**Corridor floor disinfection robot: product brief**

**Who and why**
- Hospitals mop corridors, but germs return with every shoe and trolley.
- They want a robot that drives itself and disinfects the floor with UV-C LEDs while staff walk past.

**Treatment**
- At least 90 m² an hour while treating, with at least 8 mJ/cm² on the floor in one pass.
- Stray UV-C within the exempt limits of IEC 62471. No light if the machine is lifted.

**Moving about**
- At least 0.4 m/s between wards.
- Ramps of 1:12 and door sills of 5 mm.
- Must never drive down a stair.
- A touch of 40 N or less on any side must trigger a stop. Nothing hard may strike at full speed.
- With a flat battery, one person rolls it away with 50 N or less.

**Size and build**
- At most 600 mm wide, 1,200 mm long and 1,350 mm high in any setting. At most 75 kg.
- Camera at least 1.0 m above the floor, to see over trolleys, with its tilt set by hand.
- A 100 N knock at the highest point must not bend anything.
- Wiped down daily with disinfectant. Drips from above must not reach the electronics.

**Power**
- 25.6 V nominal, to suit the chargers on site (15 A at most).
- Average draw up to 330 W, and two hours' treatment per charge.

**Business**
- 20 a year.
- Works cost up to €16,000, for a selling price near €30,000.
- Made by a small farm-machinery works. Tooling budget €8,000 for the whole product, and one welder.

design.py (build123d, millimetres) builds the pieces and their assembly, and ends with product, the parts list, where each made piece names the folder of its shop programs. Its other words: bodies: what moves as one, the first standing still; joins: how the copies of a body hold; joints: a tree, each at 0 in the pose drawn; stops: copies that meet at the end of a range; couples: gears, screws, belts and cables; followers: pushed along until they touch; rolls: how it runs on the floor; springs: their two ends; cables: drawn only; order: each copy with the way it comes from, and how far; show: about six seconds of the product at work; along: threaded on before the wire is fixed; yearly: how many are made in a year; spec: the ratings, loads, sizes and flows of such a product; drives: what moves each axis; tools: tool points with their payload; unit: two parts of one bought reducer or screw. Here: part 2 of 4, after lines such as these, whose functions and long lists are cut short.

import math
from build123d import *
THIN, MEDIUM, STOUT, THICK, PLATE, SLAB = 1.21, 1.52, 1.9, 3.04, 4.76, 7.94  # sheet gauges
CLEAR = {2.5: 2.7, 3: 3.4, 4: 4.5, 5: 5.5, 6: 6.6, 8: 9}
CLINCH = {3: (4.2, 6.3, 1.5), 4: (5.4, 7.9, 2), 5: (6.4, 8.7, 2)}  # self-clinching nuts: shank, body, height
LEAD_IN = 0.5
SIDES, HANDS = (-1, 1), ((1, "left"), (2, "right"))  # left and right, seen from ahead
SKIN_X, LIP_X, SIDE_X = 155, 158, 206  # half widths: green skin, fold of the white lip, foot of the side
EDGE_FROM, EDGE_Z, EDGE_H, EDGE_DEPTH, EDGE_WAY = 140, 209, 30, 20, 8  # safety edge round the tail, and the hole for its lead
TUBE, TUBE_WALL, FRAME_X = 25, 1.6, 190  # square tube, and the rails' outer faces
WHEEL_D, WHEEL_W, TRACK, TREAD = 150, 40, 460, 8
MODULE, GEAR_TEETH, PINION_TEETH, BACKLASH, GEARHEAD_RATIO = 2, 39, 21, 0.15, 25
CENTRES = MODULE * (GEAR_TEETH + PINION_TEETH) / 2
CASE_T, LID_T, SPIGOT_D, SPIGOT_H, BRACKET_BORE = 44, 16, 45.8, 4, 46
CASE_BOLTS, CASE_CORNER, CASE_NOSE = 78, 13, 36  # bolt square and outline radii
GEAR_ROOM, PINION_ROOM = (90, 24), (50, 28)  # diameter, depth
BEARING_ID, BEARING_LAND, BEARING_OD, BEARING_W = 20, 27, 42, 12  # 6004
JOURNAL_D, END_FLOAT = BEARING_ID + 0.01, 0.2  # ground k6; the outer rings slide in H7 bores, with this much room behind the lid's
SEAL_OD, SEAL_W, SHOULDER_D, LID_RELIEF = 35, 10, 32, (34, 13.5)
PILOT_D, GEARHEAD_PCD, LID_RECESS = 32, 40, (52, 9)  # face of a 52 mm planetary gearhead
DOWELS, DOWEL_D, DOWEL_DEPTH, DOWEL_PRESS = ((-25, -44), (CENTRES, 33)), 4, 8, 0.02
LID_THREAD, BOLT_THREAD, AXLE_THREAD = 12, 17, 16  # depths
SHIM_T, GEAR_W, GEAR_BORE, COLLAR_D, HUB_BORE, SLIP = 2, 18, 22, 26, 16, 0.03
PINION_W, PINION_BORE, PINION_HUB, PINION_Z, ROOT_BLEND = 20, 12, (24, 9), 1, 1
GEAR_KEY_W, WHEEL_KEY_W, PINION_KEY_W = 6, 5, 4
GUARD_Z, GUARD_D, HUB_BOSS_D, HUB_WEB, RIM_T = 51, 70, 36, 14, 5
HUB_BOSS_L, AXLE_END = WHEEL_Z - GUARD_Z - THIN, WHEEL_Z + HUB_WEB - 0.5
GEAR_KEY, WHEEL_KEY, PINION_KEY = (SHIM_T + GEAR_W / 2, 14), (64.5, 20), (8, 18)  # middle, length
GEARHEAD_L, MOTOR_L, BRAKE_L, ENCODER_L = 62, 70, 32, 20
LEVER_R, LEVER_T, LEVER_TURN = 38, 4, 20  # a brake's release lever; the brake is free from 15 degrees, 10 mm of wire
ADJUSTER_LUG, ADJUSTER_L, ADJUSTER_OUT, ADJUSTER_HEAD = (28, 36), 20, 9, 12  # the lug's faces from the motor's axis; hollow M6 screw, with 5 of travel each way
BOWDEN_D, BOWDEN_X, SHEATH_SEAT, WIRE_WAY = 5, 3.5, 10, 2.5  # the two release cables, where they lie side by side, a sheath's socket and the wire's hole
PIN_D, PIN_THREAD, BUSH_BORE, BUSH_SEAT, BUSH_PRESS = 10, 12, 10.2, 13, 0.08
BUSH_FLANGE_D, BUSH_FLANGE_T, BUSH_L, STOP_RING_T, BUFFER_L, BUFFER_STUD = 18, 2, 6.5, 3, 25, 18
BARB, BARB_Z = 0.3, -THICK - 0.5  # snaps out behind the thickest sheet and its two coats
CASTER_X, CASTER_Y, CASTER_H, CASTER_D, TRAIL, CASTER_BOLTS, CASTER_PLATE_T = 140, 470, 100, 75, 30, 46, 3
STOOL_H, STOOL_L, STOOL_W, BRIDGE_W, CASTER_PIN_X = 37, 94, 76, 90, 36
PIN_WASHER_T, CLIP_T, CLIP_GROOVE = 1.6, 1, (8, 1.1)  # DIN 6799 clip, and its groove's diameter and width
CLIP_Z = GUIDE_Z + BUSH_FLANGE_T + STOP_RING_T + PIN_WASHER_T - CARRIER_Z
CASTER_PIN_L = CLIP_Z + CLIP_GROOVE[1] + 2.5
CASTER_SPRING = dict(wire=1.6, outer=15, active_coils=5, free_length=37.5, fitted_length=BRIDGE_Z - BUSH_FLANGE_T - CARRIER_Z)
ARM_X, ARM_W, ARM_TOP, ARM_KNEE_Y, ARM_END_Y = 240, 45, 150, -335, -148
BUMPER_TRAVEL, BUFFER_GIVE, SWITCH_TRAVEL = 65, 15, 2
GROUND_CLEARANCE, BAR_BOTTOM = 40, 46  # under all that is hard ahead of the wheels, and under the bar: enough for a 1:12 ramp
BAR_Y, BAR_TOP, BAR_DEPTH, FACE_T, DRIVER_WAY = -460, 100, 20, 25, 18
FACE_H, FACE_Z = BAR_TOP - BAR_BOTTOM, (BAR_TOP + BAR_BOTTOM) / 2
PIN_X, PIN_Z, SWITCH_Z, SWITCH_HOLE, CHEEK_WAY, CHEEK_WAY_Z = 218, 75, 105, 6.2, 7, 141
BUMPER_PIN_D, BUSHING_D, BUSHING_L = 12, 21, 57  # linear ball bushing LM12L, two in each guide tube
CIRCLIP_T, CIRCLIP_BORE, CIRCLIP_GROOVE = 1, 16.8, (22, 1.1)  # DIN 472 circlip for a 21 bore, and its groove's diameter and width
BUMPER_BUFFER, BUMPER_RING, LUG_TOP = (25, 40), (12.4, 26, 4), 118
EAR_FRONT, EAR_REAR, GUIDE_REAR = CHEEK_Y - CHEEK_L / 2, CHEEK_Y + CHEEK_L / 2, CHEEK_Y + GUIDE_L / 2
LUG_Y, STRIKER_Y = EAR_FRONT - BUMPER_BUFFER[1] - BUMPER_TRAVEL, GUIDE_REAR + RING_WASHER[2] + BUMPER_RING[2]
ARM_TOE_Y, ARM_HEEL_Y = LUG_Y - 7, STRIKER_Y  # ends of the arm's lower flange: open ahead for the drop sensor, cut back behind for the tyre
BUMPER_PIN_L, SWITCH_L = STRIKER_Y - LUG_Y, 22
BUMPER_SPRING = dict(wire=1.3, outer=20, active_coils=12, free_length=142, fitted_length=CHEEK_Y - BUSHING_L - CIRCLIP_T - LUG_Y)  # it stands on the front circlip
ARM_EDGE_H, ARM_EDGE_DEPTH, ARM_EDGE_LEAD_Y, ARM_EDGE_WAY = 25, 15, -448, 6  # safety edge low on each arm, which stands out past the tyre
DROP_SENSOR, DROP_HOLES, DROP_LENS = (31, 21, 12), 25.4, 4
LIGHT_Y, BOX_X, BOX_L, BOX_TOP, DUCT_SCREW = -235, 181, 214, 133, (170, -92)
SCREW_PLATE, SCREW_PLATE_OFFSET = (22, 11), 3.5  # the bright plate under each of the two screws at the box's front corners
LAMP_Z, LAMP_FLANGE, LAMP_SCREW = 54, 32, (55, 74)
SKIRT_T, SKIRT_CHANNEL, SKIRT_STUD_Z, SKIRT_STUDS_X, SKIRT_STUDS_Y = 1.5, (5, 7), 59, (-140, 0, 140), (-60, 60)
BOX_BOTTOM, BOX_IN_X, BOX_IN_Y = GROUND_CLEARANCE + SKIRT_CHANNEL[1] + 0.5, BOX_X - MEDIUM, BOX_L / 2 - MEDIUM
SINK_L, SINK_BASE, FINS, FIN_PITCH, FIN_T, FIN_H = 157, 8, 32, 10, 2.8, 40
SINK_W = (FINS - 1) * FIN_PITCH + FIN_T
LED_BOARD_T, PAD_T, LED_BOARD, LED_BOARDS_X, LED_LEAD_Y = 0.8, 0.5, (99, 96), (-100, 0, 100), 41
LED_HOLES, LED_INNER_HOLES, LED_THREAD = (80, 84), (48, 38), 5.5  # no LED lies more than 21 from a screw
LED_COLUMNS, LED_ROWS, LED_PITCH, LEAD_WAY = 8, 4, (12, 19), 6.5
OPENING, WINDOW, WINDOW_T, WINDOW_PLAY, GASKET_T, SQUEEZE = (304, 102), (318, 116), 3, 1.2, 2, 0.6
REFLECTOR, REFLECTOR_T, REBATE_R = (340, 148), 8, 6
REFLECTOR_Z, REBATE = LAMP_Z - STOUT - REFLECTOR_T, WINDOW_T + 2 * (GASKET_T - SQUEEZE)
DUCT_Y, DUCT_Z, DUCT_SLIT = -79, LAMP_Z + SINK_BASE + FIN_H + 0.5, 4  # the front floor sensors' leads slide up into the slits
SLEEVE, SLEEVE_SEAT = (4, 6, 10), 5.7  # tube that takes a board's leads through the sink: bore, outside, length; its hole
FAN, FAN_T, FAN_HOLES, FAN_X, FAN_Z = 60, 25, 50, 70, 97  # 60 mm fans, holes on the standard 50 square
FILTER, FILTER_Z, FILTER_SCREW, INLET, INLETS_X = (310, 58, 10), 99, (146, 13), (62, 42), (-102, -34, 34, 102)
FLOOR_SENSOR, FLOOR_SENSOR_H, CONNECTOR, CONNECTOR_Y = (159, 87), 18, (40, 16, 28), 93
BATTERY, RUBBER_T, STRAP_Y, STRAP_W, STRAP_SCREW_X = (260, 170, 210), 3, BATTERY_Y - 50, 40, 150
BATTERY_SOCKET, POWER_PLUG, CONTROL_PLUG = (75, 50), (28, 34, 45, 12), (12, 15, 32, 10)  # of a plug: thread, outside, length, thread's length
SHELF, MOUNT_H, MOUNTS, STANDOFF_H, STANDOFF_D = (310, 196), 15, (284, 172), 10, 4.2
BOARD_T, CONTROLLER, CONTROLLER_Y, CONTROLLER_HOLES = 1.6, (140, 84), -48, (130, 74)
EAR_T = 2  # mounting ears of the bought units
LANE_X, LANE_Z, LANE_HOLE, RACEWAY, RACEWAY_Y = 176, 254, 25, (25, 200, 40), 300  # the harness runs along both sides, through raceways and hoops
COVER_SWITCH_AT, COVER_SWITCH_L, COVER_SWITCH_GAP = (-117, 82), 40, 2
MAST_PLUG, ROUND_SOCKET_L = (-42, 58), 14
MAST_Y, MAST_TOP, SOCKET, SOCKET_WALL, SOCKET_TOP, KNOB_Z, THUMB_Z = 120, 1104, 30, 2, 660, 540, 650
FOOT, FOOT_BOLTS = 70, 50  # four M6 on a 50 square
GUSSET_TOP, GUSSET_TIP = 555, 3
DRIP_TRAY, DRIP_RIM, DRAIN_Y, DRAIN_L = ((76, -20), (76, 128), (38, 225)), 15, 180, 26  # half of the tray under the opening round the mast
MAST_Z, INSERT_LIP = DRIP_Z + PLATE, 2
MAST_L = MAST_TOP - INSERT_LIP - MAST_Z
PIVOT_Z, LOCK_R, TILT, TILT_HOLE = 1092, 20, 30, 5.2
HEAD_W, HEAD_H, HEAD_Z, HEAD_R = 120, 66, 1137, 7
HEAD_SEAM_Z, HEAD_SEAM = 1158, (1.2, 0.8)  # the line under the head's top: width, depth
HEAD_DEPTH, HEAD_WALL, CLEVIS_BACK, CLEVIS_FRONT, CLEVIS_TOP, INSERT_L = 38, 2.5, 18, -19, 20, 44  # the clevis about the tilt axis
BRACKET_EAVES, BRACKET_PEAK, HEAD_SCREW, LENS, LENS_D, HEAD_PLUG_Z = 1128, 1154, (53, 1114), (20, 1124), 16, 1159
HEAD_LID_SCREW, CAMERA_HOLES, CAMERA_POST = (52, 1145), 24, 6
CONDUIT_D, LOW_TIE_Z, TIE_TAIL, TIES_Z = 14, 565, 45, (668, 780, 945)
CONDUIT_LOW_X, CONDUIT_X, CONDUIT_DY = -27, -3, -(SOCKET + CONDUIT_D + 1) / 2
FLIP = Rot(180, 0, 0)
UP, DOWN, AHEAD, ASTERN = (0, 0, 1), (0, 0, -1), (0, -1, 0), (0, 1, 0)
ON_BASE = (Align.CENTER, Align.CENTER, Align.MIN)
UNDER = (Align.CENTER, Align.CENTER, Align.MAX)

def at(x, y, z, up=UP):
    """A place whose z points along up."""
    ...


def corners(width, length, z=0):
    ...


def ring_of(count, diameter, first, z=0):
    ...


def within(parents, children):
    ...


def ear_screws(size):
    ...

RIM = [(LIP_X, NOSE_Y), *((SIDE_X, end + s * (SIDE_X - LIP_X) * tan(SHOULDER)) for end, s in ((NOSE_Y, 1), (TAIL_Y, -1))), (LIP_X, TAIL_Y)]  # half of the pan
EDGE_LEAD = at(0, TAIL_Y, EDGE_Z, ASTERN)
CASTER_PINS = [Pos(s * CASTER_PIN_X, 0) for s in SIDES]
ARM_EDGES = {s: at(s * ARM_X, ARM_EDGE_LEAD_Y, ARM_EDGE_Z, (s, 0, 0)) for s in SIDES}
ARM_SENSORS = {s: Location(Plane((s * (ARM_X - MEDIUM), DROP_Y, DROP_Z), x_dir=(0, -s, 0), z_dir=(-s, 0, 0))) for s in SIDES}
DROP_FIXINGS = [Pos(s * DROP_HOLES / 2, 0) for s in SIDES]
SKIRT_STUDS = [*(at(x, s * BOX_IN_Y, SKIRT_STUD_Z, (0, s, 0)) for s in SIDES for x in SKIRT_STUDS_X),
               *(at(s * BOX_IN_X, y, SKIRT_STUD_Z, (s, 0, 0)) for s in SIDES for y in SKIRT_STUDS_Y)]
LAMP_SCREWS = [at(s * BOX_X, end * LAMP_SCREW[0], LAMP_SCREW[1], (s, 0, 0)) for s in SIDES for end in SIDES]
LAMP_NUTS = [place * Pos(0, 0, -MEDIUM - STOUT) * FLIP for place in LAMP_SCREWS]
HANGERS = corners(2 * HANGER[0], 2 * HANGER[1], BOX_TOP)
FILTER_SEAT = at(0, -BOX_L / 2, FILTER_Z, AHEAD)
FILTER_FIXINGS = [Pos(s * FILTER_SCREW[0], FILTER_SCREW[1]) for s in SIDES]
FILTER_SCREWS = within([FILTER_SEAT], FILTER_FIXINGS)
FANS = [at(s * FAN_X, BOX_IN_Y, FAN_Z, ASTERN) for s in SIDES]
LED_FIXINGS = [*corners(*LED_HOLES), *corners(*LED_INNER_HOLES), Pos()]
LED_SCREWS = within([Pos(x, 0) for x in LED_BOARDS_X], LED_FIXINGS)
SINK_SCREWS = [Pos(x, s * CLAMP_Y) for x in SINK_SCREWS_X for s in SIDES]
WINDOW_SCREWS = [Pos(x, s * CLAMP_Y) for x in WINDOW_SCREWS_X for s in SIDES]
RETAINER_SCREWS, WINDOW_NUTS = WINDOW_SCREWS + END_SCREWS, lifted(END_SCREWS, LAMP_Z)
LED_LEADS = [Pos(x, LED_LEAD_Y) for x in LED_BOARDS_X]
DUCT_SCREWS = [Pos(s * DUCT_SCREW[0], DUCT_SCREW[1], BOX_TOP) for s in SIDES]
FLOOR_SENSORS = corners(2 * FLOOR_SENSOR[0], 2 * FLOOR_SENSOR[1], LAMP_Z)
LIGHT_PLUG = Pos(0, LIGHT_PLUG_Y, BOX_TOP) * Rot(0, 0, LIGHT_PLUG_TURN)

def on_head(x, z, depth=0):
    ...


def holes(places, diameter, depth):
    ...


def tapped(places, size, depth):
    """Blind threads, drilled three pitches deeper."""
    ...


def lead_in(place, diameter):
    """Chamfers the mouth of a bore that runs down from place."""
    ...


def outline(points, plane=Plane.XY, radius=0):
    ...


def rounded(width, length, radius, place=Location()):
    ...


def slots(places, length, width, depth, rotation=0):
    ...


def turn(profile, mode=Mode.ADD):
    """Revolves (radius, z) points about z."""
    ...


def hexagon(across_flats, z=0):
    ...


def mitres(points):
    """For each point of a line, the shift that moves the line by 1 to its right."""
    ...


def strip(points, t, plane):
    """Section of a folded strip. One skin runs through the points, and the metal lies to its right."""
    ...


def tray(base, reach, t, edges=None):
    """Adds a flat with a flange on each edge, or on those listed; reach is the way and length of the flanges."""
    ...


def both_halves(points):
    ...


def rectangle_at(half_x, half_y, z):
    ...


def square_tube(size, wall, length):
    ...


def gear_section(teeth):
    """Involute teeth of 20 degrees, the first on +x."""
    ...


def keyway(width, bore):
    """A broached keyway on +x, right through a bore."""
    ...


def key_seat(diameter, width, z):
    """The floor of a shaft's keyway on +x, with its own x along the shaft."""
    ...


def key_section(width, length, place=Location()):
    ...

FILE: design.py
def make_controller_board():
    with BuildPart() as board:
        extrude(rounded(*CONTROLLER, 3), amount=BOARD_T)
        holes(corners(*CONTROLLER_HOLES), 3.2, 2 * BOARD_T)
    return board.part


# ---------------------------------------------------------------- drive

def case_outline():
    """Four corners round the bolts and a nose round the pinion, joined by tangents."""
    half = CASE_BOLTS / 2
    lean = math.degrees(math.atan2(CENTRES - half, half) + math.asin((CASE_NOSE - CASE_CORNER) / math.hypot(CENTRES - half, half)))
    rounds = [((-half, half), CASE_CORNER, 90, 180), ((-half, -half), CASE_CORNER, 180, 270), ((half, -half), CASE_CORNER, 270, 360 - lean),
              ((CENTRES, 0), CASE_NOSE, -lean, lean), ((half, half), CASE_CORNER, lean, 90)]
    with BuildSketch() as sketch:
        with BuildLine():
            arcs = [CenterArc(centre, radius, start, end - start) for centre, radius, start, end in rounds]
            for one, following in zip(arcs, arcs[1:] + arcs[:1]):
                Line(one @ 1, following @ 0)
        make_face()
    return sketch.sketch


def make_gear_case():
    """The gears run in grease; the lid goes on with flange sealant."""
    top = CASE_T + SPIGOT_H
    with BuildPart() as case:
        extrude(case_outline(), amount=CASE_T)
        turn([(0, CASE_T), (SPIGOT_D / 2, CASE_T), (SPIGOT_D / 2, top - LEAD_IN), (SPIGOT_D / 2 - LEAD_IN, top), (0, top)])
        holes([Pos()], *GEAR_ROOM)
        holes([Pos(CENTRES, 0)], *PINION_ROOM)
        holes([Pos()], BEARING_OD, GEAR_ROOM[1] + BEARING_W)
        holes([Pos()], SHOULDER_D, top)
        holes([Pos(0, 0, top)], SEAL_OD, SEAL_W)
        lead_in(Pos(0, 0, GEAR_ROOM[1]) * FLIP, BEARING_OD)
        lead_in(Pos(0, 0, top), SEAL_OD)
        tapped(corners(CASE_BOLTS, CASE_BOLTS), 5, LID_THREAD)
        tapped(corners(CASE_BOLTS, CASE_BOLTS, CASE_T), 8, BOLT_THREAD)
        holes([Pos(*p) for p in DOWELS], DOWEL_D - DOWEL_PRESS, DOWEL_DEPTH)
        holes([Pos(*p) for p in DOWELS], DOWEL_D - 0.2, DOWEL_DEPTH + 1)
    return case.part


def make_case_lid():
    with BuildPart() as lid:
        extrude(case_outline(), amount=-LID_T)
        holes([Pos()], BEARING_OD, BEARING_W + END_FLOAT)
        holes([Pos()], *LID_RELIEF)
        holes([Pos(CENTRES, 0)], *LID_RECESS)
        holes([Pos(CENTRES, 0)], PILOT_D, LID_T)
        lead_in(Pos(), BEARING_OD)
        lead_in(Pos(CENTRES, 0, -LID_T) * FLIP, PILOT_D)
        holes([*corners(CASE_BOLTS, CASE_BOLTS), *within([Pos(CENTRES, 0)], ring_of(4, GEARHEAD_PCD, 45))], CLEAR[5], LID_T)
        holes([Pos(*p) for p in DOWELS], DOWEL_D + SLIP, LID_T)
    return lid.part


def stepped(start, steps):
    """Outer profile of a shaft from (diameter, end) steps, with a lead-in on every corner that stands out."""
    points, before = [], 0
    for (diameter, end), (following, _) in zip(steps, [*steps[1:], (0, 0)]):
        r = diameter / 2
        points += [(r - LEAD_IN, start), (r, start + LEAD_IN)] if diameter > before else [(r, start)]
        points += [(r, end - LEAD_IN), (r - LEAD_IN, end)] if diameter > following else [(r, end)]
        start, before = end, diameter
    return points


def bored(diameter, start, end):
    """Profile of a bore with a lead-in at both mouths, from its far end back."""
    r = diameter / 2
    return [(r + LEAD_IN, end), (r, end - LEAD_IN), (r, start + LEAD_IN), (r + LEAD_IN, start)]


AXLE_PROFILE = stepped(-BEARING_W, [(JOURNAL_D, SHIM_T + 0.2), (GEAR_BORE - SLIP, SHIM_T + GEAR_W), (COLLAR_D, GEAR_ROOM[1]), (JOURNAL_D, GUARD_Z), (HUB_BORE - SLIP, AXLE_END)])
AXLE_KEYS = [(key_seat(GEAR_BORE, GEAR_KEY_W, GEAR_KEY[0]), GEAR_KEY_W, GEAR_KEY[1]), (key_seat(HUB_BORE, WHEEL_KEY_W, WHEEL_KEY[0]), WHEEL_KEY_W, WHEEL_KEY[1])]
PINION_KEY_SEAT = key_seat(PINION_BORE, PINION_KEY_W, PINION_KEY[0])
RIM_D = WHEEL_D - 2 * TREAD
HUB_OUTSIDE = stepped(-HUB_BOSS_L, [(HUB_BOSS_D, 0), (RIM_D, WHEEL_W)])
HUB_INSIDE = [(RIM_D / 2 - RIM_T + LEAD_IN, WHEEL_W), (RIM_D / 2 - RIM_T, WHEEL_W - LEAD_IN), (RIM_D / 2 - RIM_T, HUB_WEB), *bored(HUB_BORE, -HUB_BOSS_L, HUB_WEB)]


def make_axle():
    with BuildPart() as axle:
        turn([(0, -BEARING_W), *AXLE_PROFILE, (0, AXLE_END)])
        for seat, width, length in AXLE_KEYS:
            extrude(key_section(width, length, seat), amount=width, mode=Mode.SUBTRACT)
        tapped([Pos(0, 0, AXLE_END)], 6, AXLE_THREAD)
    return axle.part


def make_gear():
    with BuildPart() as gear:
        extrude(gear_section(GEAR_TEETH), amount=GEAR_W)
        turn([(0, 0), (0, GEAR_W), *bored(GEAR_BORE, 0, GEAR_W)], Mode.SUBTRACT)
        keyway(GEAR_KEY_W, GEAR_BORE)
    return gear.part


def make_pinion():
    hub_d, hub_l = PINION_HUB
    with BuildPart() as pinion:
        extrude(gear_section(PINION_TEETH), amount=PINION_W)
        turn([(0, -hub_l), (hub_d / 2 - LEAD_IN, -hub_l), (hub_d / 2, LEAD_IN - hub_l), (hub_d / 2, -ROOT_BLEND), (hub_d / 2 + ROOT_BLEND, 0), (0, 0)])
        turn([(0, -hub_l), (0, PINION_W), *bored(PINION_BORE, -hub_l, PINION_W)], Mode.SUBTRACT)
        keyway(PINION_KEY_W, PINION_BORE)
    return pinion.part


def make_hub():
    with BuildPart() as hub:
        turn(HUB_OUTSIDE + HUB_INSIDE)
        keyway(WHEEL_KEY_W, HUB_BORE)
    return hub.part


def make_tyre():
    with BuildPart() as tyre:
        with BuildSketch(Plane.XZ) as section:
            Polygon((RIM_D / 2, LEAD_IN), (WHEEL_D / 2, LEAD_IN), (WHEEL_D / 2, WHEEL_W - LEAD_IN), (RIM_D / 2, WHEEL_W - LEAD_IN), align=None)
            fillet(section.vertices().group_by(Axis.X)[-1], 6)
        revolve(axis=Axis.Z)
    return tyre.part


def make_ring(bore, outside, thickness):
    with BuildPart() as ring:
        Cylinder(outside / 2, thickness, align=ON_BASE)
        Hole(bore / 2)
    return ring.part


def make_hair_guard():
    return make_ring(HUB_BORE + 0.3, GUARD_D, THIN)


# ---------------------------------------------------------------- bumper and sprung caster

BUSH_OUTSIDE = [(BUSH_SEAT / 2 - LEAD_IN, -BUSH_L), (BUSH_SEAT / 2 + BARB, BARB_Z - 0.4), (BUSH_SEAT / 2 + BARB, BARB_Z), ((BUSH_SEAT + BUSH_PRESS) / 2, BARB_Z),
                ((BUSH_SEAT + BUSH_PRESS) / 2, 0), (BUSH_FLANGE_D / 2, 0), (BUSH_FLANGE_D / 2, BUSH_FLANGE_T)]


def make_bush():
    with BuildPart() as bush:
        turn([(BUSH_BORE / 2, -BUSH_L), *BUSH_OUTSIDE, (BUSH_BORE / 2, BUSH_FLANGE_T)])
    return bush.part


def make_bumper_pin():
    with BuildPart() as pin:
        turn([(0, 0), *stepped(0, [(BUMPER_PIN_D, BUMPER_PIN_L)]), (0, BUMPER_PIN_L)])
        tapped([Pos(), Pos(0, 0, BUMPER_PIN_L)], 6, PIN_THREAD)
    return pin.part


def make_caster_pin():
    root, top = CLIP_GROOVE[0] / 2, CLIP_Z + CLIP_GROOVE[1]
    with BuildPart() as pin:
        turn([(0, 0), *stepped(0, [(PIN_D, CASTER_PIN_L)]), (0, CASTER_PIN_L)])
        turn([(root, CLIP_Z), (PIN_D, CLIP_Z), (PIN_D, top), (root, top)], Mode.SUBTRACT)
        tapped([Pos()], 6, PIN_THREAD)
    return pin.part


def make_spring(wire, outer, fitted_length, **_):
    return make_ring(outer - 2 * wire, outer, fitted_length)


def make_bumper_spring():
    return make_spring(**BUMPER_SPRING)


def make_caster_spring():
    return make_spring(**CASTER_SPRING)


def make_stop_ring():
    return make_ring(PIN_D + 0.4, BUSH_FLANGE_D, STOP_RING_T)


def make_bumper_ring():
    return make_ring(*BUMPER_RING)


def make_caster_carrier():
    with BuildPart() as carrier:
        extrude(rounded(STOOL_L, CASTER_BOLTS + 20, 6), amount=PLATE)
        holes(corners(CASTER_BOLTS, CASTER_BOLTS) + CASTER_PINS, CLEAR[6], 2 * PLATE)
    return carrier.part


def make_bumper_arm(side):
    web = [(ARM_END_Y, ARM_TOP), (ARM_KNEE_Y, ARM_TOP), (BAR_Y, BAR_TOP + 2), (BAR_Y, BAR_BOTTOM), (ARM_TOE_Y, GROUND_CLEARANCE), (ARM_HEEL_Y, GROUND_CLEARANCE)]
    with BuildPart() as arm:
        tray([(side * ARM_X, y, z) for y, z in web], (-side * ARM_W, 0, 0), MEDIUM, edges=(0, 1, 4))
        holes(within([ARM_SENSORS[side]], DROP_FIXINGS), CLINCH[3][0], 2 * MEDIUM)
        holes([ARM_EDGES[side]], ARM_EDGE_WAY, 2 * MEDIUM)
    return arm.part


def make_left_bumper_arm():
    return make_bumper_arm(-1)


def make_right_bumper_arm():
    return make_bumper_arm(1)


def make_bumper_bar():
    low = BAR_BOTTOM + MEDIUM
    with BuildPart() as bar:
        extrude(strip([(BAR_Y + BAR_DEPTH, low), (BAR_Y, low), (BAR_Y, BAR_TOP), (BAR_Y + BAR_DEPTH, BAR_TOP)], MEDIUM, Plane.YZ), amount=ARM_X - MEDIUM, both=True)
        holes([at(s * PIN_X, BAR_Y, PIN_Z, AHEAD) for s in SIDES], DRIVER_WAY, 2 * MEDIUM)  # lets the driver through to the pins' screws
    return bar.part


def make_bumper_face():
    with BuildPart() as face:
        extrude(rounded(2 * ARM_X, FACE_H, 4), amount=FACE_T)
        holes([Pos(s * PIN_X, PIN_Z - FACE_Z) for s in SIDES], DRIVER_WAY, FACE_T)
    return face.part


def arm_filler(play, top):
    """A plate across the inside of a bumper arm, about its pin."""
    web, flange = ARM_X - MEDIUM - PIN_X - play, ARM_X - ARM_W + 3 - PIN_X
    low, high = GROUND_CLEARANCE + MEDIUM + 0.5 + play - PIN_Z, top - play - PIN_Z
    with BuildPart() as plate:
        extrude(outline([(flange, low), (web, low), (web, high), (flange, high)], radius=3), amount=THICK)
        holes([Pos()], 7, 2 * THICK)  # the pin floats here until it is tightened in its bushings
    return plate.part


def make_bumper_lug():
    return arm_filler(0, LUG_TOP)


def make_striker_plate():
    return arm_filler(0.5, ARM_TOP - MEDIUM - 0.5)

# ---------------------------------------------------------------- light unit

def make_light_box():
    with BuildPart() as box:
        tray(rectangle_at(BOX_X, BOX_L / 2, BOX_TOP), (0, 0, BOX_BOTTOM - BOX_TOP), MEDIUM)
        holes(DUCT_SCREWS, CLEAR[5], 2 * MEDIUM)
        holes([LIGHT_PLUG], 16.2, 2 * MEDIUM)
        holes(HANGERS, CLINCH[5][0], 2 * MEDIUM)
        holes(SKIRT_STUDS, 4, 2 * MEDIUM)
        holes(LAMP_SCREWS, CLEAR[4], 2 * MEDIUM)
        holes(FILTER_SCREWS, CLINCH[4][0], 2 * MEDIUM)
        for x in INLETS_X:  # air inlet behind the filter
            extrude(rounded(*INLET, 4, FILTER_SEAT * Pos(x, 0)), amount=-MEDIUM, mode=Mode.SUBTRACT)
        for row, length in ((-2, 34), (-1, 52), (0, 57), (1, 52), (2, 34)):  # fan grilles
            slots([fan * Pos(0, 10.5 * row) for fan in FANS], length, 8, 2 * MEDIUM)
        holes(within(FANS, corners(FAN_HOLES, FAN_HOLES)), CLEAR[5], 2 * MEDIUM)
    return box.part


def make_screw_plate():
    with BuildPart() as plate:
        extrude(rounded(*SCREW_PLATE, 2, Pos(-SCREW_PLATE_OFFSET, 0)), amount=THIN)
        holes([Pos()], CLEAR[5], 2 * THIN)
    return plate.part


def make_lamp_plate():
    top = Pos(0, 0, LAMP_Z)
    with BuildPart() as plate:
        tray(rectangle_at(BOX_IN_X, BOX_IN_Y - 0.3, LAMP_Z - STOUT), (0, 0, LAMP_FLANGE), STOUT, edges=(1, 3))
        extrude(rounded(*OPENING, 3, top), amount=-STOUT, mode=Mode.SUBTRACT)
        holes(within([top], SINK_SCREWS), CLEAR[4], 2 * STOUT)
        holes(within([top], WINDOW_SCREWS), CLEAR[3], 2 * STOUT)
        holes(WINDOW_NUTS, CLINCH[3][0], 2 * STOUT)
        holes(FLOOR_SENSORS, 8.2, 2 * STOUT)
        holes(LAMP_NUTS, CLINCH[4][0], 2 * STOUT)
    return plate.part


def make_air_duct():
    """Lies over the fins and shuts the box above and beside them, so that all air passes between them."""
    under, half, roof = BOX_TOP - MEDIUM, BOX_IN_X - 2.5, SINK_W / 2 + 2
    with BuildPart() as duct:
        extrude(strip([(3 - BOX_IN_Y, under), (DUCT_Y + MEDIUM, under), (DUCT_Y + MEDIUM, DUCT_Z + MEDIUM), (SINK_L / 2, DUCT_Z + MEDIUM)], MEDIUM, Plane.YZ), amount=half, both=True)
        for s in SIDES:
            with Locations((s * (roof + half) / 2, 0, DUCT_Z + 4 * MEDIUM)):
                Box(half - roof, BOX_L, 20, align=UNDER, mode=Mode.SUBTRACT)
            ear = [(s * (roof + DUCT_SLIT), LAMP_Z + 2), (s * half, LAMP_Z + 2), (s * half, DUCT_Z + 4 * MEDIUM), (s * (roof + DUCT_SLIT), DUCT_Z + 4 * MEDIUM)]
            extrude(outline(ear, Plane.XZ.offset(-DUCT_Y)), amount=-MEDIUM)
        holes(DUCT_SCREWS, CLINCH[5][0], 3 * MEDIUM)
    return duct.part


SINK_SECTION = [(SINK_W / 2, 0), (-SINK_W / 2, 0), *(
    (k * FIN_PITCH - SINK_W / 2 + x, SINK_BASE + z) for k in range(FINS) for x, z in ((0, 0), (0, FIN_H), (FIN_T, FIN_H), (FIN_T, 0)) if z or 0 < k * FIN_PITCH + x < SINK_W)]


def make_heat_sink():
    with BuildPart() as sink:
        extrude(outline(SINK_SECTION, Plane.XZ), amount=SINK_L / 2, both=True)
        tapped(LED_SCREWS, 3, LED_THREAD)
        holes(WINDOW_SCREWS, 3, SINK_BASE)
        holes(SINK_SCREWS, 4, SINK_BASE)
        holes(LED_LEADS, SLEEVE_SEAT, SINK_BASE)
    return sink.part


def make_led_board():  # thin laminate with heavy copper and copper-filled vias in place of a metal core
    with BuildPart() as board:
        extrude(rounded(*LED_BOARD, 2), amount=LED_BOARD_T)
        holes(LED_FIXINGS, 3.2, 2 * LED_BOARD_T)
    return board.part


def make_thermal_pad():
    with BuildPart() as pad:
        extrude(rounded(*LED_BOARD, 2), amount=PAD_T)
        holes(LED_FIXINGS, CLEAR[3], 2 * PAD_T)
        holes([Pos(0, LED_LEAD_Y)], LEAD_WAY, 2 * PAD_T)
    return pad.part


REBATE_SIZE = (WINDOW[0] + 2 * WINDOW_PLAY, WINDOW[1] + 2 * WINDOW_PLAY)
HEAD_ROOM_D = 9  # room for the heads of the sink's screws


def make_reflector():
    with BuildPart() as reflector:
        extrude(rounded(*REFLECTOR, REBATE_R), amount=REFLECTOR_T)
        extrude(rounded(*OPENING, REBATE_R), amount=REFLECTOR_T, mode=Mode.SUBTRACT)
        extrude(rounded(*REBATE_SIZE, REBATE_R), amount=REBATE, mode=Mode.SUBTRACT)
        holes(RETAINER_SCREWS, CLEAR[3], REFLECTOR_T)
        holes(SINK_SCREWS, HEAD_ROOM_D, REFLECTOR_T)
    return reflector.part


def make_window_gasket():
    with BuildPart() as gasket:
        extrude(rounded(*(size - 0.4 for size in REBATE_SIZE), REBATE_R), amount=GASKET_T)
        extrude(rounded(*OPENING, REBATE_R), amount=GASKET_T, mode=Mode.SUBTRACT)
    return gasket.part


def make_window_retainer():
    with BuildPart() as retainer:
        extrude(rounded(*REFLECTOR, REBATE_R), amount=STOUT)
        extrude(rounded(*OPENING, REBATE_R), amount=STOUT, mode=Mode.SUBTRACT)
        holes(RETAINER_SCREWS, CLEAR[3], 2 * STOUT)
    return retainer.part


# ---------------------------------------------------------------- mast and head

def make_mast_foot():
    with BuildPart() as foot:
        extrude(rounded(FOOT, FOOT, 6), amount=PLATE)
        holes(corners(FOOT_BOLTS, FOOT_BOLTS), CLEAR[6], 2 * PLATE)
    return foot.part


KNOB, THUMB = at(0, -SOCKET / 2, KNOB_Z - MAST_Z, AHEAD), at(SOCKET / 2, 0, THUMB_Z - MAST_Z, (1, 0, 0))
TILT_BOLTS_Z = (PIVOT_Z, PIVOT_Z - LOCK_R)


def make_mast_socket():
    with BuildPart() as socket:
        square_tube(SOCKET, SOCKET_WALL, SOCKET_TOP - MAST_Z)
        holes([KNOB], CLEAR[8], 2 * SOCKET_WALL)
        holes([THUMB], CLEAR[5], 2 * SOCKET_WALL)
    return socket.part


def make_mast_gusset():
    wide, high = (FOOT - SOCKET) / 2, GUSSET_TOP - MAST_Z
    with BuildPart() as gusset:
        extrude(outline([(0, 0), (wide, 0), (wide, GUSSET_TIP), (GUSSET_TIP, high), (0, high)]), amount=THICK)
    return gusset.part


def make_mast():
    with BuildPart() as mast:
        square_tube(TUBE, TUBE_WALL, MAST_L)
        holes([at(0, 0, z - MAST_Z, (1, 0, 0)) for z in TILT_BOLTS_Z], TILT_HOLE, TUBE)
    return mast.part


def make_mast_insert():
    """Shuts the mast's top, and keeps the tilt bolt and the clamping lever from crushing it. It hangs by its lip, with its holes in line with the mast's."""
    size = TUBE - 2 * TUBE_WALL - 0.4
    with BuildPart() as insert:
        extrude(rounded(size, size, TUBE_WALL + 0.4), amount=-INSERT_L)
        chamfer(insert.edges().group_by(Axis.Z)[0], 1)
        extrude(rounded(TUBE - 0.6, TUBE - 0.6, 2 * TUBE_WALL), amount=-INSERT_LIP)
        holes([at(0, 0, z - MAST_TOP, (1, 0, 0)) for z in TILT_BOLTS_Z], 5.8, TUBE)
    return insert.part


def make_head_clevis():
    """Two leaves that grip the mast. Its origin is the tilt axis."""
    leaf, back, low = TUBE / 2 + STOUT, CLEVIS_BACK + STOUT, -LOCK_R - 10
    with BuildPart() as clevis:
        extrude(strip([(-leaf, CLEVIS_FRONT), (-leaf, back), (leaf, back), (leaf, CLEVIS_FRONT)], STOUT, Plane.XY.offset(low)), amount=CLEVIS_TOP - low)
        extrude(outline([(CLEVIS_FRONT, 9), (6, CLEVIS_TOP), (CLEVIS_FRONT, CLEVIS_TOP)], Plane.YZ), amount=TUBE, both=True, mode=Mode.SUBTRACT)
        holes([at(0, 0, 0, (1, 0, 0))], TILT_HOLE, TUBE)
        with BuildSketch(Plane.YZ):
            SlotArc(Edge.make_circle(LOCK_R, start_angle=270 - TILT, end_angle=270), TILT_HOLE)
        extrude(amount=TUBE, both=True, mode=Mode.SUBTRACT)
    return clevis.part


def make_tilt_plate():
    """Lies outside the clevis and carries the clamping lever's nut; the tilt bolt keeps it from turning. Its origin is on the tilt axis."""
    with BuildPart() as plate:
        extrude(rounded(14, LOCK_R + 14, 6, Pos(0, -LOCK_R / 2)), amount=THICK)
        holes([Pos(), Pos(0, -LOCK_R)], TILT_HOLE, 2 * THICK)
    return plate.part


def make_head_bracket():
    """A gabled plate before the head, with a tongue that is welded down the back of the clevis. Its origin is the tilt axis."""
    half, tongue, sill = HEAD_W / 2, TUBE / 2 - 3, HEAD_Z - HEAD_H / 2 - PIVOT_Z
    edge = [(tongue, -LOCK_R), (tongue, sill), (half, sill), (half, BRACKET_EAVES - PIVOT_Z)]
    face = Plane.XZ.offset(-CLEVIS_BACK - STOUT)
    with BuildPart() as bracket:
        extrude(outline([*edge, (0, BRACKET_PEAK - PIVOT_Z), *((-x, z) for x, z in edge[::-1])], face, 2), amount=-STOUT)
        holes([face.location * Pos(0, HEAD_PLUG_Z - PIVOT_Z)], 20, 2 * STOUT)
        holes([face.location * Pos(LENS[0], LENS[1] - PIVOT_Z)], LENS_D + 2, 2 * STOUT)
        slots([face.location * Pos(s * HEAD_SCREW[0], HEAD_SCREW[1] + 1 - PIVOT_Z) for s in SIDES], 16, CLEAR[4], 2 * STOUT, 90)
    return bracket.part


HEAD_SCREWS = [on_head(s * HEAD_SCREW[0], HEAD_SCREW[1]) for s in SIDES]
HEAD_LID_SCREWS = [on_head(s * HEAD_LID_SCREW[0], HEAD_LID_SCREW[1]) for s in SIDES]
CAMERA = on_head(*LENS, HEAD_WALL + CAMERA_POST)


def make_head_shell():
    inner = (HEAD_W - 2 * HEAD_WALL, HEAD_H - 2 * HEAD_WALL, HEAD_R - HEAD_WALL)
    with BuildPart() as shell:
        extrude(rounded(HEAD_W, HEAD_H, HEAD_R), amount=HEAD_DEPTH)
        fillet(shell.edges().group_by(Axis.Z)[0], 1.5)
        extrude(rounded(*inner, Pos(0, 0, HEAD_WALL)), amount=HEAD_DEPTH, mode=Mode.SUBTRACT)
        with Locations(*HEAD_SCREWS):  # bosses
            Cylinder(5.4, 10, align=ON_BASE)
        with Locations(*HEAD_LID_SCREWS):
            Cylinder(4, HEAD_DEPTH, align=ON_BASE)
        with Locations(*within([CAMERA], corners(CAMERA_HOLES, CAMERA_HOLES))):
            Cylinder(2.8, CAMERA_POST, align=UNDER)
        with BuildSketch(Plane.XZ.offset(HEAD_Z - HEAD_SEAM_Z)):  # the seam runs along the front and both sides, and stops short of the socket
            Rectangle(HEAD_W, HEAD_DEPTH, align=(Align.CENTER, Align.MIN))
            with Locations((0, HEAD_SEAM[1])):
                RectangleRounded(HEAD_W - 2 * HEAD_SEAM[1], 2 * HEAD_DEPTH, 1.5, align=(Align.CENTER, Align.MIN), mode=Mode.SUBTRACT)
            Rectangle(22, HEAD_DEPTH, mode=Mode.SUBTRACT)
        extrude(amount=HEAD_SEAM[0] / 2, both=True, mode=Mode.SUBTRACT)
        holes(HEAD_SCREWS, 5, 8)
        holes(within(HEAD_LID_SCREWS, [Pos(0, 0, HEAD_DEPTH)]), 2.3, 10)
        holes(within([CAMERA], corners(CAMERA_HOLES, CAMERA_HOLES)), 1.7, CAMERA_POST)
        holes([on_head(*LENS)], LENS_D + 0.6, HEAD_WALL)
        holes([on_head(0, HEAD_PLUG_Z)], 12.4, HEAD_WALL)
    return shell.part


def make_head_lid():
    inner = (HEAD_W - 2 * HEAD_WALL - 0.6, HEAD_H - 2 * HEAD_WALL - 0.6, HEAD_R - HEAD_WALL)
    with BuildPart() as lid:
        extrude(rounded(HEAD_W, HEAD_H, HEAD_R), amount=HEAD_WALL)
        fillet(lid.edges().group_by(Axis.Z)[-1], 1.5)
        extrude(rounded(*inner), amount=-2)
        extrude(rounded(inner[0] - 4, inner[1] - 4, inner[2] - 2), amount=-2, mode=Mode.SUBTRACT)
        with Locations(*HEAD_LID_SCREWS):
            Box(14, 12, 2, align=UNDER, mode=Mode.SUBTRACT)
        holes(HEAD_LID_SCREWS, CLEAR[3], 2 * HEAD_WALL)
    return lid.part


# ---------------------------------------------------------------- standard parts

BUTTON_HEADS = {2.5: (4.7, 1.4, 1.5), 3: (5.7, 1.65, 2), 4: (7.6, 2.2, 2.5), 5: (9.5, 2.75, 3), 6: (10.5, 3.3, 4), 8: (14, 4.4, 5)}  # ISO 7380: head, height, key
CAP_HEADS = {4: (7, 4, 3), 5: (8.5, 5, 4), 6: (10, 6, 5)}  # ISO 4762


def shank(d, length):
    return [(0, -length), (d / 2 - 0.4, -length), (d / 2, 0.4 - length), (d / 2, 0)]


def make_button_screw(d, length):
    head, high, key = BUTTON_HEADS[d]
    with BuildPart() as screw:
        with BuildSketch(Plane.XZ):
            with BuildLine():
                Polyline((0.3 * head, high), (0, high), *shank(d, length), (head / 2, 0), (head / 2, 0.15 * high))
                RadiusArc((0.3 * head, high), (head / 2, 0.15 * high), 0.6 * head)
            make_face()
        revolve(axis=Axis.Z)
        extrude(hexagon(key, high), amount=-0.6 * high, mode=Mode.SUBTRACT)
    return screw.part


def make_cap_screw(d, length):
    head, high, key = CAP_HEADS[d]
    with BuildPart() as screw:
        turn([*shank(d, length), (head / 2, 0), (head / 2, high - 0.5), (head / 2 - 0.5, high), (0, high)])
        extrude(hexagon(key, high), amount=-0.55 * high, mode=Mode.SUBTRACT)
    return screw.part


def make_tapping_screw(d, length):
    with BuildPart() as screw:
        turn([(0, -length), (0.1 * d, -length), (d / 2, 0.8 * d - length), (d / 2, 0), (0.95 * d, 0), (0.95 * d, 0.48 * d), (0.62 * d, 0.83 * d), (0, 0.83 * d)])
        for angle in (0, 90):
            with Locations(Pos(0, 0, 0.83 * d) * Rot(0, 0, angle)):
                Box(d, 0.2 * d, 0.4 * d, align=UNDER, mode=Mode.SUBTRACT)
    return screw.part


def make_clinch_nut(d):
    neck, body, high = CLINCH[d]
    with BuildPart() as nut:
        turn([(d / 2, -0.9), (neck / 2, -0.9), (neck / 2, 0), (body / 2, 0), (body / 2, high), (d / 2, high)])
    return nut.part


def make_stud(d, length):
    with BuildPart() as stud:
        turn([(0, 0), (d / 2, 0), (d / 2, length - 0.4), (d / 2 - 0.4, length), (0, length)])
    return stud.part


def make_nut(d, across_flats, high, collar=0):
    with BuildPart() as nut:
        extrude(hexagon(across_flats), amount=high)
        Cylinder(0.45 * across_flats, high + collar, align=ON_BASE)
        Hole(d / 2)
    return nut.part


def make_e_clip():
    with BuildPart() as clip:
        Cylinder(8, CLIP_T, align=ON_BASE)
        Hole(CLIP_GROOVE[0] / 2)
        Box(10, 6.5, 3 * CLIP_T, align=(Align.MIN, Align.CENTER, Align.CENTER), mode=Mode.SUBTRACT)
    return clip.part


def make_insert():
    with BuildPart() as insert:
        Cylinder(2.5, 6, align=UNDER)
        Hole(2)
    return insert.part


def make_weld_nut(d, across, high):
    with BuildPart() as nut:
        extrude(rounded(across, across, 1.5), amount=high)
        Hole(d / 2)
    return nut.part


def make_key(width, length):
    with BuildPart() as key:
        extrude(key_section(width, length), amount=width)
    return key.part


def make_dowel():
    with BuildPart() as dowel:
        turn([(0, 0), *stepped(0, [(DOWEL_D, 2 * DOWEL_DEPTH)]), (0, 2 * DOWEL_DEPTH)])
    return dowel.part


def make_bearing_ring(inner):
    play = 0 if inner else 0.05
    land, crown, half = BEARING_LAND / 2 + play, BEARING_LAND / 2 + 1 + play, 2 + play
    track = [(land, 0), (land, BEARING_W / 2 - half), (crown, BEARING_W / 2 - half), (crown, BEARING_W / 2 + half), (land, BEARING_W / 2 + half), (land, BEARING_W)]
    seat = (BEARING_ID if inner else BEARING_OD) / 2
    with BuildPart() as ring:
        turn([*track, (seat, BEARING_W), (seat, 0)])
    return ring.part


def make_shaft_seal():
    with BuildPart() as seal:
        bore, outside = BEARING_ID / 2, SEAL_OD / 2 + 0.1  # its rubber jacket is made over size
        turn([(outside, 0), (outside, SEAL_W), (bore, SEAL_W), (bore, 2), (bore + 2, 2), (bore + 2, SEAL_W - 2), (outside - 2, SEAL_W - 2), (outside - 2, 0)])
    return seal.part


def make_grommet(hole, bore, sheet):
    groove, lip = hole / 2, hole / 2 + 1.5
    with BuildPart() as grommet:
        turn([(bore / 2, 2), (lip, 2), (lip, 0), (groove, 0), (groove, -sheet), (groove + 0.8, -sheet), (groove, -sheet - 2), (bore / 2, -sheet - 2)])
    return grommet.part


def make_gland():
    with BuildPart() as gland:
        turn([*shank(16, 8), (7.6, 0), (7.6, 5.5), (10.6, 5.5), (10.6, 19), (7.6, 25), (0, 25)])
        extrude(hexagon(19), amount=3.5)
        Hole(3.6)
    return gland.part


def make_buffer(diameter, length):
    r = diameter / 2
    with BuildPart() as buffer:
        turn([*shank(6, BUFFER_STUD), (r, 0), (r, length - 2), (r - 2, length), (0, length)])
    return buffer.part


def make_ball_bushing():
    with BuildPart() as bushing:
        turn([*stepped(0, [(BUSHING_D - 0.01, BUSHING_L)]), *bored(BUMPER_PIN_D + SLIP, 0, BUSHING_L)])
    return bushing.part


def make_circlip():
    with BuildPart() as clip:
        Cylinder(CIRCLIP_GROOVE[0] / 2, CIRCLIP_T, align=ON_BASE)
        Hole(CIRCLIP_BORE / 2)
        Box(BUSHING_D, 4, 3 * CIRCLIP_T, align=(Align.MIN, Align.CENTER, Align.CENTER), mode=Mode.SUBTRACT)
    return clip.part


def make_cable_adjuster():
    """A hollow screw: the sheath ends in its head, and the wire runs on through it."""
    with BuildPart() as adjuster:
        turn([*shank(6, ADJUSTER_L), (0, 0)])
        extrude(hexagon(8), amount=ADJUSTER_HEAD)
        holes([Pos()], WIRE_WAY, ADJUSTER_L)
        holes([Pos(0, 0, ADJUSTER_HEAD)], BOWDEN_D + 0.3, SHEATH_SEAT)
    return adjuster.part


def make_plug(bore, outside, length, depth):
    """A keyed round cable plug, drawn onto its socket by a coupling nut."""
    r = outside / 2
    with BuildPart() as plug:
        turn([(bore / 2, 0), (r, 0), (r, depth + 2), (r - 1, depth + 2), (r - 1, 0.8 * length), (0.65 * r, length), (0, length), (0, depth + 1), (bore / 2, depth + 1)])
    return plug.part


def make_drain():
    with BuildPart() as drain:
        turn([(0, 0.8), (8, 0.8), (9, 0), (6, 0), (6, -8), (4, -8), (4, 5 - DRAIN_L), (4.5, 5 - DRAIN_L), (3.6, -DRAIN_L), (0, -DRAIN_L)])
        Hole(3)
    return drain.part


CLIP_DROP = 1.5 + BOWDEN_D / 2


def make_cable_clip():
    with BuildPart() as clip:
        Box(16, 16, 1.2, align=UNDER)
        Box(BOWDEN_D + 3, 10, CLIP_DROP + BOWDEN_D / 2 + 1.5, align=UNDER)
        holes([at(0, 0, -CLIP_DROP, ASTERN)], BOWDEN_D + 0.3, 10)
        with Locations((0, 0, -CLIP_DROP)):
            Box(BOWDEN_D - 2, 10, BOWDEN_D, align=UNDER, mode=Mode.SUBTRACT)
    return clip.part


def make_raceway():
    wide, long, high = RACEWAY
    with BuildPart() as raceway:
        Box(wide, long, high, align=ON_BASE)
        with Locations((0, 0, 1.5)):
            Box(wide - 3, long, high - 3, align=ON_BASE, mode=Mode.SUBTRACT)
        with Locations((0, 0, 10)), GridLocations(1, 20, 1, 9):
            Box(wide, 6, high - 16, align=ON_BASE, mode=Mode.SUBTRACT)
    return raceway.part


def make_rubber_mount():
    with BuildPart() as mount:
        turn([*shank(4, 10), (7.5, 0), (7.5, MOUNT_H), (2, MOUNT_H), (2, MOUNT_H - 8), (0, MOUNT_H - 8)])
    return mount.part


def make_clamp_knob():
    """Its stud reaches through weld nut and socket to the mast."""
    with BuildPart() as knob:
        turn([*shank(8, (SOCKET - TUBE) / 2), (4, 9), (7, 9), (7, 14), (11, 16), (11, 22), (9, 24), (0, 24)])
        holes(ring_of(6, 25, 0, 24), 7, 9)
    return knob.part


def make_tilt_lever():
    """A clamping lever, whose arm points along y."""
    with BuildPart() as lever:
        turn([*shank(5, 40), (6.5, 0), (6.5, 14), (0, 14)])
        extrude(rounded(9, 50, 4, Pos(0, 20, 9)), amount=7)
    return lever.part


def make_thumb_screw():
    with BuildPart() as screw:
        turn([*shank(5, (SOCKET - TUBE) / 2), (2.5, 6.5), (5.5, 6.5), (5.5, 12), (4.5, 13), (0, 13)])
    return screw.part


def make_cable_tie(size, corner, conduit_x, tail=0):
    half, r = size / 2, CONDUIT_D / 2 + 0.3
    loop = [(half, -half), (half, half), (-half, half), (-half, -half) if conduit_x - r > -half else (conduit_x - r, CONDUIT_DY + r),
            (conduit_x - r, CONDUIT_DY - r), (conduit_x + r, CONDUIT_DY - r)]
    with BuildPart() as tie:
        with BuildSketch():
            inside = Polygon(*loop, align=None)
            inside = fillet(inside.vertices(), corner)
            offset(amount=1.2)
            add(inside, mode=Mode.SUBTRACT)
            with Locations((half + 2.6, 0)):
                Rectangle(4, 5)
        extrude(amount=2.4, both=True)
        if tail:  # its loose end, turned up
            with Locations((half + 4, 0)):
                Box(1.2, 4.8, tail, align=ON_BASE)
    return tie.part


# ---------------------------------------------------------------- bought units

GEARHEAD_END = -LID_T - GEARHEAD_L
MOTOR_END = GEARHEAD_END - MOTOR_L
BRAKE_END = MOTOR_END - BRAKE_L
SHAFT_SHOULDER, SHAFT_END, MOTOR_SHAFT_D = PINION_Z - PINION_HUB[1], PINION_Z + PINION_W - 0.5, 8
OUTLETS = {"motor": (0, 35, MOTOR_END + 20), "brake": (0, 32, BRAKE_END + 18), "encoder": (0, 27, BRAKE_END - 10)}


def can(diameter, start, end, room, wall, outlet):
    """A round housing on the motor's shaft, with a room inside and a cable outlet on top."""
    r, bore = diameter / 2, MOTOR_SHAFT_D / 2 + 0.05
    turn([(bore, start), (r - 1, start), (r, start + 1), (r, end - 1), (r - 1, end), (bore, end), (bore, end - wall), (room / 2, end - wall), (room / 2, start + wall), (bore, start + wall)])
    with Locations(at(*OUTLETS[outlet], ASTERN)):
        Cylinder(5, 7, align=UNDER)


def make_gearhead():
    face = -LID_T
    with BuildPart() as gearhead:
        turn([(8.55, face + 3), (PILOT_D / 2 - 0.02, face + 3), (PILOT_D / 2 - 0.02, face), (26, face), (26, GEARHEAD_END), (6, GEARHEAD_END), (6, GEARHEAD_END + 6),
              (21, GEARHEAD_END + 6), (21, face - 22), (8.55, face - 22)])
        holes(ring_of(4, GEARHEAD_PCD, 45, face), 5, 12)
    return gearhead.part


def make_gearhead_shaft():
    back, front = GEARHEAD_END + 6.2, -LID_T - 22.2
    with BuildPart() as shaft:
        turn([(0, SHAFT_END), (PINION_BORE / 2 - 0.01, SHAFT_END), (PINION_BORE / 2 - 0.01, SHAFT_SHOULDER), (8.5, SHAFT_SHOULDER), (8.5, front), (20.5, front), (20.5, back), (4.5, back), (4.5, back + 12), (0, back + 12)])
        extrude(key_section(PINION_KEY_W, PINION_KEY[1], PINION_KEY_SEAT), amount=PINION_KEY_W, mode=Mode.SUBTRACT)
        holes([Pos(0, 0, SHAFT_END)], 5, 12.5)
    return shaft.part


def make_motor_stator():
    with BuildPart() as stator:
        can(57, MOTOR_END, GEARHEAD_END, 31, 8, "motor")
    return stator.part


def make_motor_rotor():
    with BuildPart() as rotor:
        for diameter, start, end in ((MOTOR_SHAFT_D, BRAKE_END - ENCODER_L + 1, GEARHEAD_END + 17), (30, MOTOR_END + 8.2, GEARHEAD_END - 8.2),
                                     (40, BRAKE_END + 14.3, MOTOR_END - 14.3), (30, BRAKE_END - 10.5, BRAKE_END - 9.5)):  # shaft, magnets, brake disc, code disc
            with Locations((0, 0, start)):
                Cylinder(diameter / 2, end - start, align=ON_BASE)
    return rotor.part


LEVER_Z, LEVER_HALF, LEVER_SEAT, LEVER_TIP = BRAKE_END + 6, 6, 22, 45  # its middle plane, half its width in degrees, and its radii
BRAKE_LUGS = [at(s * ADJUSTER_LUG[1], LEVER_R, LEVER_Z, (s, 0, 0)) for s in SIDES]


def sector(inner, outer, thickness, start, end):
    """A piece of a ring in the release lever's plane, between two angles from the upright."""
    plane = Plane.XZ.rotated((0, 0, 90 + start))
    revolve(outline([(r, LEVER_Z + s * thickness / 2) for r, s in ((inner, -1), (outer, -1), (outer, 1), (inner, 1))], plane), Axis.Z, end - start)


def make_motor_brake():
    """A lug on each side of the release lever is tapped for the cable's adjuster, so that the unit serves left and right."""
    near, far = ADJUSTER_LUG
    lug = [(17, 19), (24, 9), (far, 24), (far, LEVER_TIP), (near, LEVER_TIP), (near, 32)]
    with BuildPart() as brake:
        can(54, BRAKE_END, MOTOR_END, 42, 14, "brake")
        for s in SIDES:
            extrude(outline([(s * x, y) for x, y in lug], Plane.XY.offset(LEVER_Z)), amount=LEVER_Z - BRAKE_END - 0.5, both=True)
        turn([(r, LEVER_Z + s * (LEVER_T / 2 + 0.05)) for r, s in ((LEVER_SEAT, -1), (27.1, -1), (27.1, 1), (LEVER_SEAT, 1))], Mode.SUBTRACT)
        holes(BRAKE_LUGS, 6, far - near)
    return brake.part


def make_brake_lever():
    """Turned either way, it lifts the brake's armature on a ball ramp; the brake's springs bring it back."""
    with BuildPart() as lever:
        with Locations((0, 0, LEVER_Z)):
            Cylinder(27, LEVER_T)
            Hole(LEVER_SEAT + 0.05)
        sector(26, LEVER_TIP, LEVER_T, -LEVER_HALF, LEVER_HALF)
    return lever.part


def make_motor_encoder():
    with BuildPart() as encoder:
        can(44, BRAKE_END - ENCODER_L, BRAKE_END, 36, 3, "encoder")
    return encoder.part


CASTER_AXLE = (0, TRAIL, CASTER_D / 2 - CASTER_H)


def make_caster_plate():
    with BuildPart() as plate:
        extrude(rounded(60, 60, 6), amount=-CASTER_PLATE_T)
        turn([(0, 0), (21, 0), (21, -9), (6, -9), (6, -17.1), (11, -17.1), (11, -20), (0, -20)])
        holes(corners(CASTER_BOLTS, CASTER_BOLTS), CLEAR[6], 2 * CASTER_PLATE_T)
    return plate.part


def make_caster_fork():
    _, y, z = CASTER_AXLE
    with BuildPart() as fork:
        turn([(6.05, -9.05), (22, -9.05), (22, -17), (6.05, -17)])
        for s in SIDES:
            extrude(outline([(-13, -10), (13, -10), (y + 13, z), (y + 6, z - 11), (y - 9, z - 9)], Plane.YZ.offset(s * 14.5)), amount=s * 2.5)
        with Locations(at(*CASTER_AXLE, (1, 0, 0))):
            Cylinder(4, 37)
    return fork.part


def make_caster_wheel():
    r = CASTER_D / 2
    half = [(4.05, 14.3), (10, 14.3), (10, 8), (r - 12, 8), (r - 10, 12.5), (r - 3, 12.5), (r, 7)]
    with BuildPart() as wheel:
        turn(half + [(x, -z) for x, z in half[::-1]])
    return wheel.part


SWITCH_NOSE = THICK + STRIKER_Y - EAR_REAR
SWITCH_THREAD = SWITCH_NOSE - 3


def make_limit_switch():
    with BuildPart() as switch:
        extrude(hexagon(10), amount=-SWITCH_L)
        Cylinder(3, SWITCH_THREAD, align=ON_BASE)
        turn([(0, -9), (2.5, -9), (2.5, -2), (1.55, -2), (1.55, SWITCH_NOSE), (0, SWITCH_NOSE)], Mode.SUBTRACT)
    return switch.part


def make_switch_plunger():
    collar = -2 - SWITCH_TRAVEL
    with BuildPart() as plunger:
        turn([(0, collar - 2), (2.45, collar - 2), (2.45, collar), (1.5, collar), (1.5, SWITCH_NOSE), (0, SWITCH_NOSE)])
    return plunger.part


def make_fan_frame():
    with BuildPart() as fan:
        extrude(rounded(FAN, FAN, 4), amount=-FAN_T)
        Hole(FAN / 2 - 1.5)
        turn([(0, 0), (13, 0), (13, -3), (2, -3), (2, -12), (4, -12), (4, -14), (0, -14)])
        for angle in (45, 135):
            Box(FAN, 3, 2, rotation=(0, 0, angle), align=UNDER)
        holes(corners(FAN_HOLES, FAN_HOLES), 3.8, FAN_T)
    return fan.part


def make_fan_impeller():
    with BuildPart() as impeller:
        with Locations(*(place * Rot(35, 0, 0) for place in ring_of(7, 39, 0, -13.5))):
            Box(15, 14, 1.2)
        turn([(2.05, -3.1), (13.5, -3.1), (13.5, 1 - FAN_T), (0, 1 - FAN_T), (0, -14.1), (4.1, -14.1), (4.1, -11.9), (2.05, -11.9)])
    return impeller.part


def make_window():
    with BuildPart() as window:
        extrude(rounded(*WINDOW, REBATE_R), amount=WINDOW_T)
    return window.part


def make_skirt(length, studs, way):
    """A strip brush in its aluminium holder, along x. The holder's back is at y = 0, and its channel points this way along y."""
    (wide, high), top, foot = SKIRT_CHANNEL, SKIRT_STUD_Z + 7, GROUND_CLEARANCE
    section = [(0, top), (SKIRT_T, top), (SKIRT_T, foot + high), (wide, foot + high), (wide, foot), (wide - 1, foot), (wide - 0.5, 1), (0.5, 1), (1, foot), (0, foot)]
    with BuildPart() as skirt:
        extrude(outline([(way * y, z) for y, z in section], Plane.YZ), amount=length / 2, both=True)
        holes([at(x, 0, SKIRT_STUD_Z, ASTERN) for x in studs], CLEAR[4], 2 * SKIRT_T)
    return skirt.part


def make_air_filter():
    with BuildPart() as cassette:
        extrude(rounded(*FILTER[:2], 3), amount=FILTER[2])
        slots([Pos(x, 8 * row) for x in INLETS_X for row in range(-2, 3)], INLET[0], 6, FILTER[2])
        holes(FILTER_FIXINGS, CLEAR[4], 2 * FILTER[2])
    return cassette.part


def make_lamp_connector():
    """The socket on the lamp, and the plug that latches in it from above."""
    wide, deep, high = CONNECTOR
    with BuildPart() as connector:
        Box(wide, deep, high / 2, align=ON_BASE)
        Box(wide - 3, deep - 5, high, align=ON_BASE)
        with Locations((0, 2 - deep / 2, high / 2)):
            Box(8, 3, high / 2 - 2, align=ON_BASE)
    return connector.part

def make_floor_sensor():
    with BuildPart() as sensor:
        turn([*shank(8, 12), (4, FLOOR_SENSOR_H), (0, FLOOR_SENSOR_H)])
        extrude(hexagon(11), amount=4)
    return sensor.part


DROP_OUTLET = (0, DROP_SENSOR[1] - DROP_LENS, DROP_SENSOR[2] / 2)


def make_drop_sensor():
    """It lies on its side at z = 0 and looks along -y."""
    long, high, thick = DROP_SENSOR
    with BuildPart() as sensor:
        extrude(rounded(long, high, 1.5, Pos(0, high / 2 - DROP_LENS)), amount=thick)
        holes(DROP_FIXINGS, 3.2, thick)
        holes([at(s * 5, -DROP_LENS, thick / 2, AHEAD) for s in SIDES], 7, 0.5)
    return sensor.part


def make_cover_switch():
    with BuildPart() as switch:
        turn([*shank(8, COVER_SWITCH_L), (0, 0)])
    return switch.part


def make_safety_edge():
    """A rubber profile with a contact strip inside, made up to the shape of the tail."""
    inside = both_halves([(SIDE_X, EDGE_FROM), *RIM[2:]])
    outside = [Vector(p) + shift * EDGE_DEPTH for p, shift in zip(inside, mitres(inside))]
    with BuildPart() as edge:
        extrude(outline([*outside, *inside[::-1]], Plane.XY.offset(EDGE_Z)), amount=EDGE_H / 2, both=True)
        with Locations(EDGE_LEAD):
            Cylinder(EDGE_WAY / 2 - 0.3, STOUT + 1, align=UNDER)
    return edge.part


def make_arm_edge():
    """A rubber profile with a contact strip inside, from the face of the foam to the arm's heel. Its origin is where its lead leaves its back."""
    start, end = BAR_Y - FACE_T - ARM_EDGE_LEAD_Y, ARM_HEEL_Y - ARM_EDGE_LEAD_Y
    with BuildPart() as edge:
        with BuildSketch(Plane.YZ.offset(start)) as section:
            Rectangle(ARM_EDGE_H, ARM_EDGE_DEPTH, align=(Align.CENTER, Align.MIN))
            fillet(section.vertices().group_by(Axis.Y)[-1], 8)
        extrude(amount=end - start)
        Cylinder(ARM_EDGE_WAY / 2 - 0.3, MEDIUM + 1, align=UNDER)
    return edge.part


def make_sonar():
    with BuildPart() as sonar:
        extrude(rounded(20, 24, 2), amount=-58)
        holes([at(0, -12, -48, AHEAD)], 15, 1.5)
        holes([Pos(0, s * 8) for s in SIDES], 3, 8)
    return sonar.part


PLUG_ARM = (24, 0, 12)


def make_light_plug():
    with BuildPart() as plug:
        turn([*shank(16, 9), (11, 0), (11, 3), (9, 3), (9, 19), (7, 21), (0, 21)])
        with Locations(at(*PLUG_ARM, (1, 0, 0))):
            Cylinder(7, PLUG_ARM[0], align=UNDER)
    return plug.part


def make_round_socket():
    with BuildPart() as socket:
        turn([*shank(12, ROUND_SOCKET_L), (9, 0), (9, 3), (8, 4), (0, 4)])
    return socket.part


def make_battery():
    with BuildPart() as battery:
        extrude(rounded(BATTERY[0] - 4, BATTERY[1] - 4, 6), amount=BATTERY[2] - 25)
        extrude(rounded(*BATTERY[:2], 8, Pos(0, 0, BATTERY[2])), amount=-25)
        with BuildSketch(Plane.XZ) as handle:
            with Locations((0, BATTERY[2])):
                RectangleRounded(136, 96, 18)
                RectangleRounded(112, 70, 8, mode=Mode.SUBTRACT)
        extrude(handle.sketch, amount=10, both=True)
        with Locations((*BATTERY_SOCKET, BATTERY[2])):
            Cylinder(POWER_PLUG[0] / 2, POWER_PLUG[3], align=ON_BASE)
    return battery.part


TERMINAL_H = 6


def eared_box(size, strips):
    """A unit with a mounting ear at each end, and terminal strips (x, y, width, length) on top."""
    extrude(rounded(*size[:2], 2), amount=size[2])
    extrude(rounded(16, size[1] + 24, 3), amount=EAR_T)
    holes(ear_screws(size), CLEAR[4], 2 * EAR_T)
    for x, y, width, length in strips:
        with Locations((x, y, size[2])):
            Box(width, length, TERMINAL_H, align=ON_BASE)
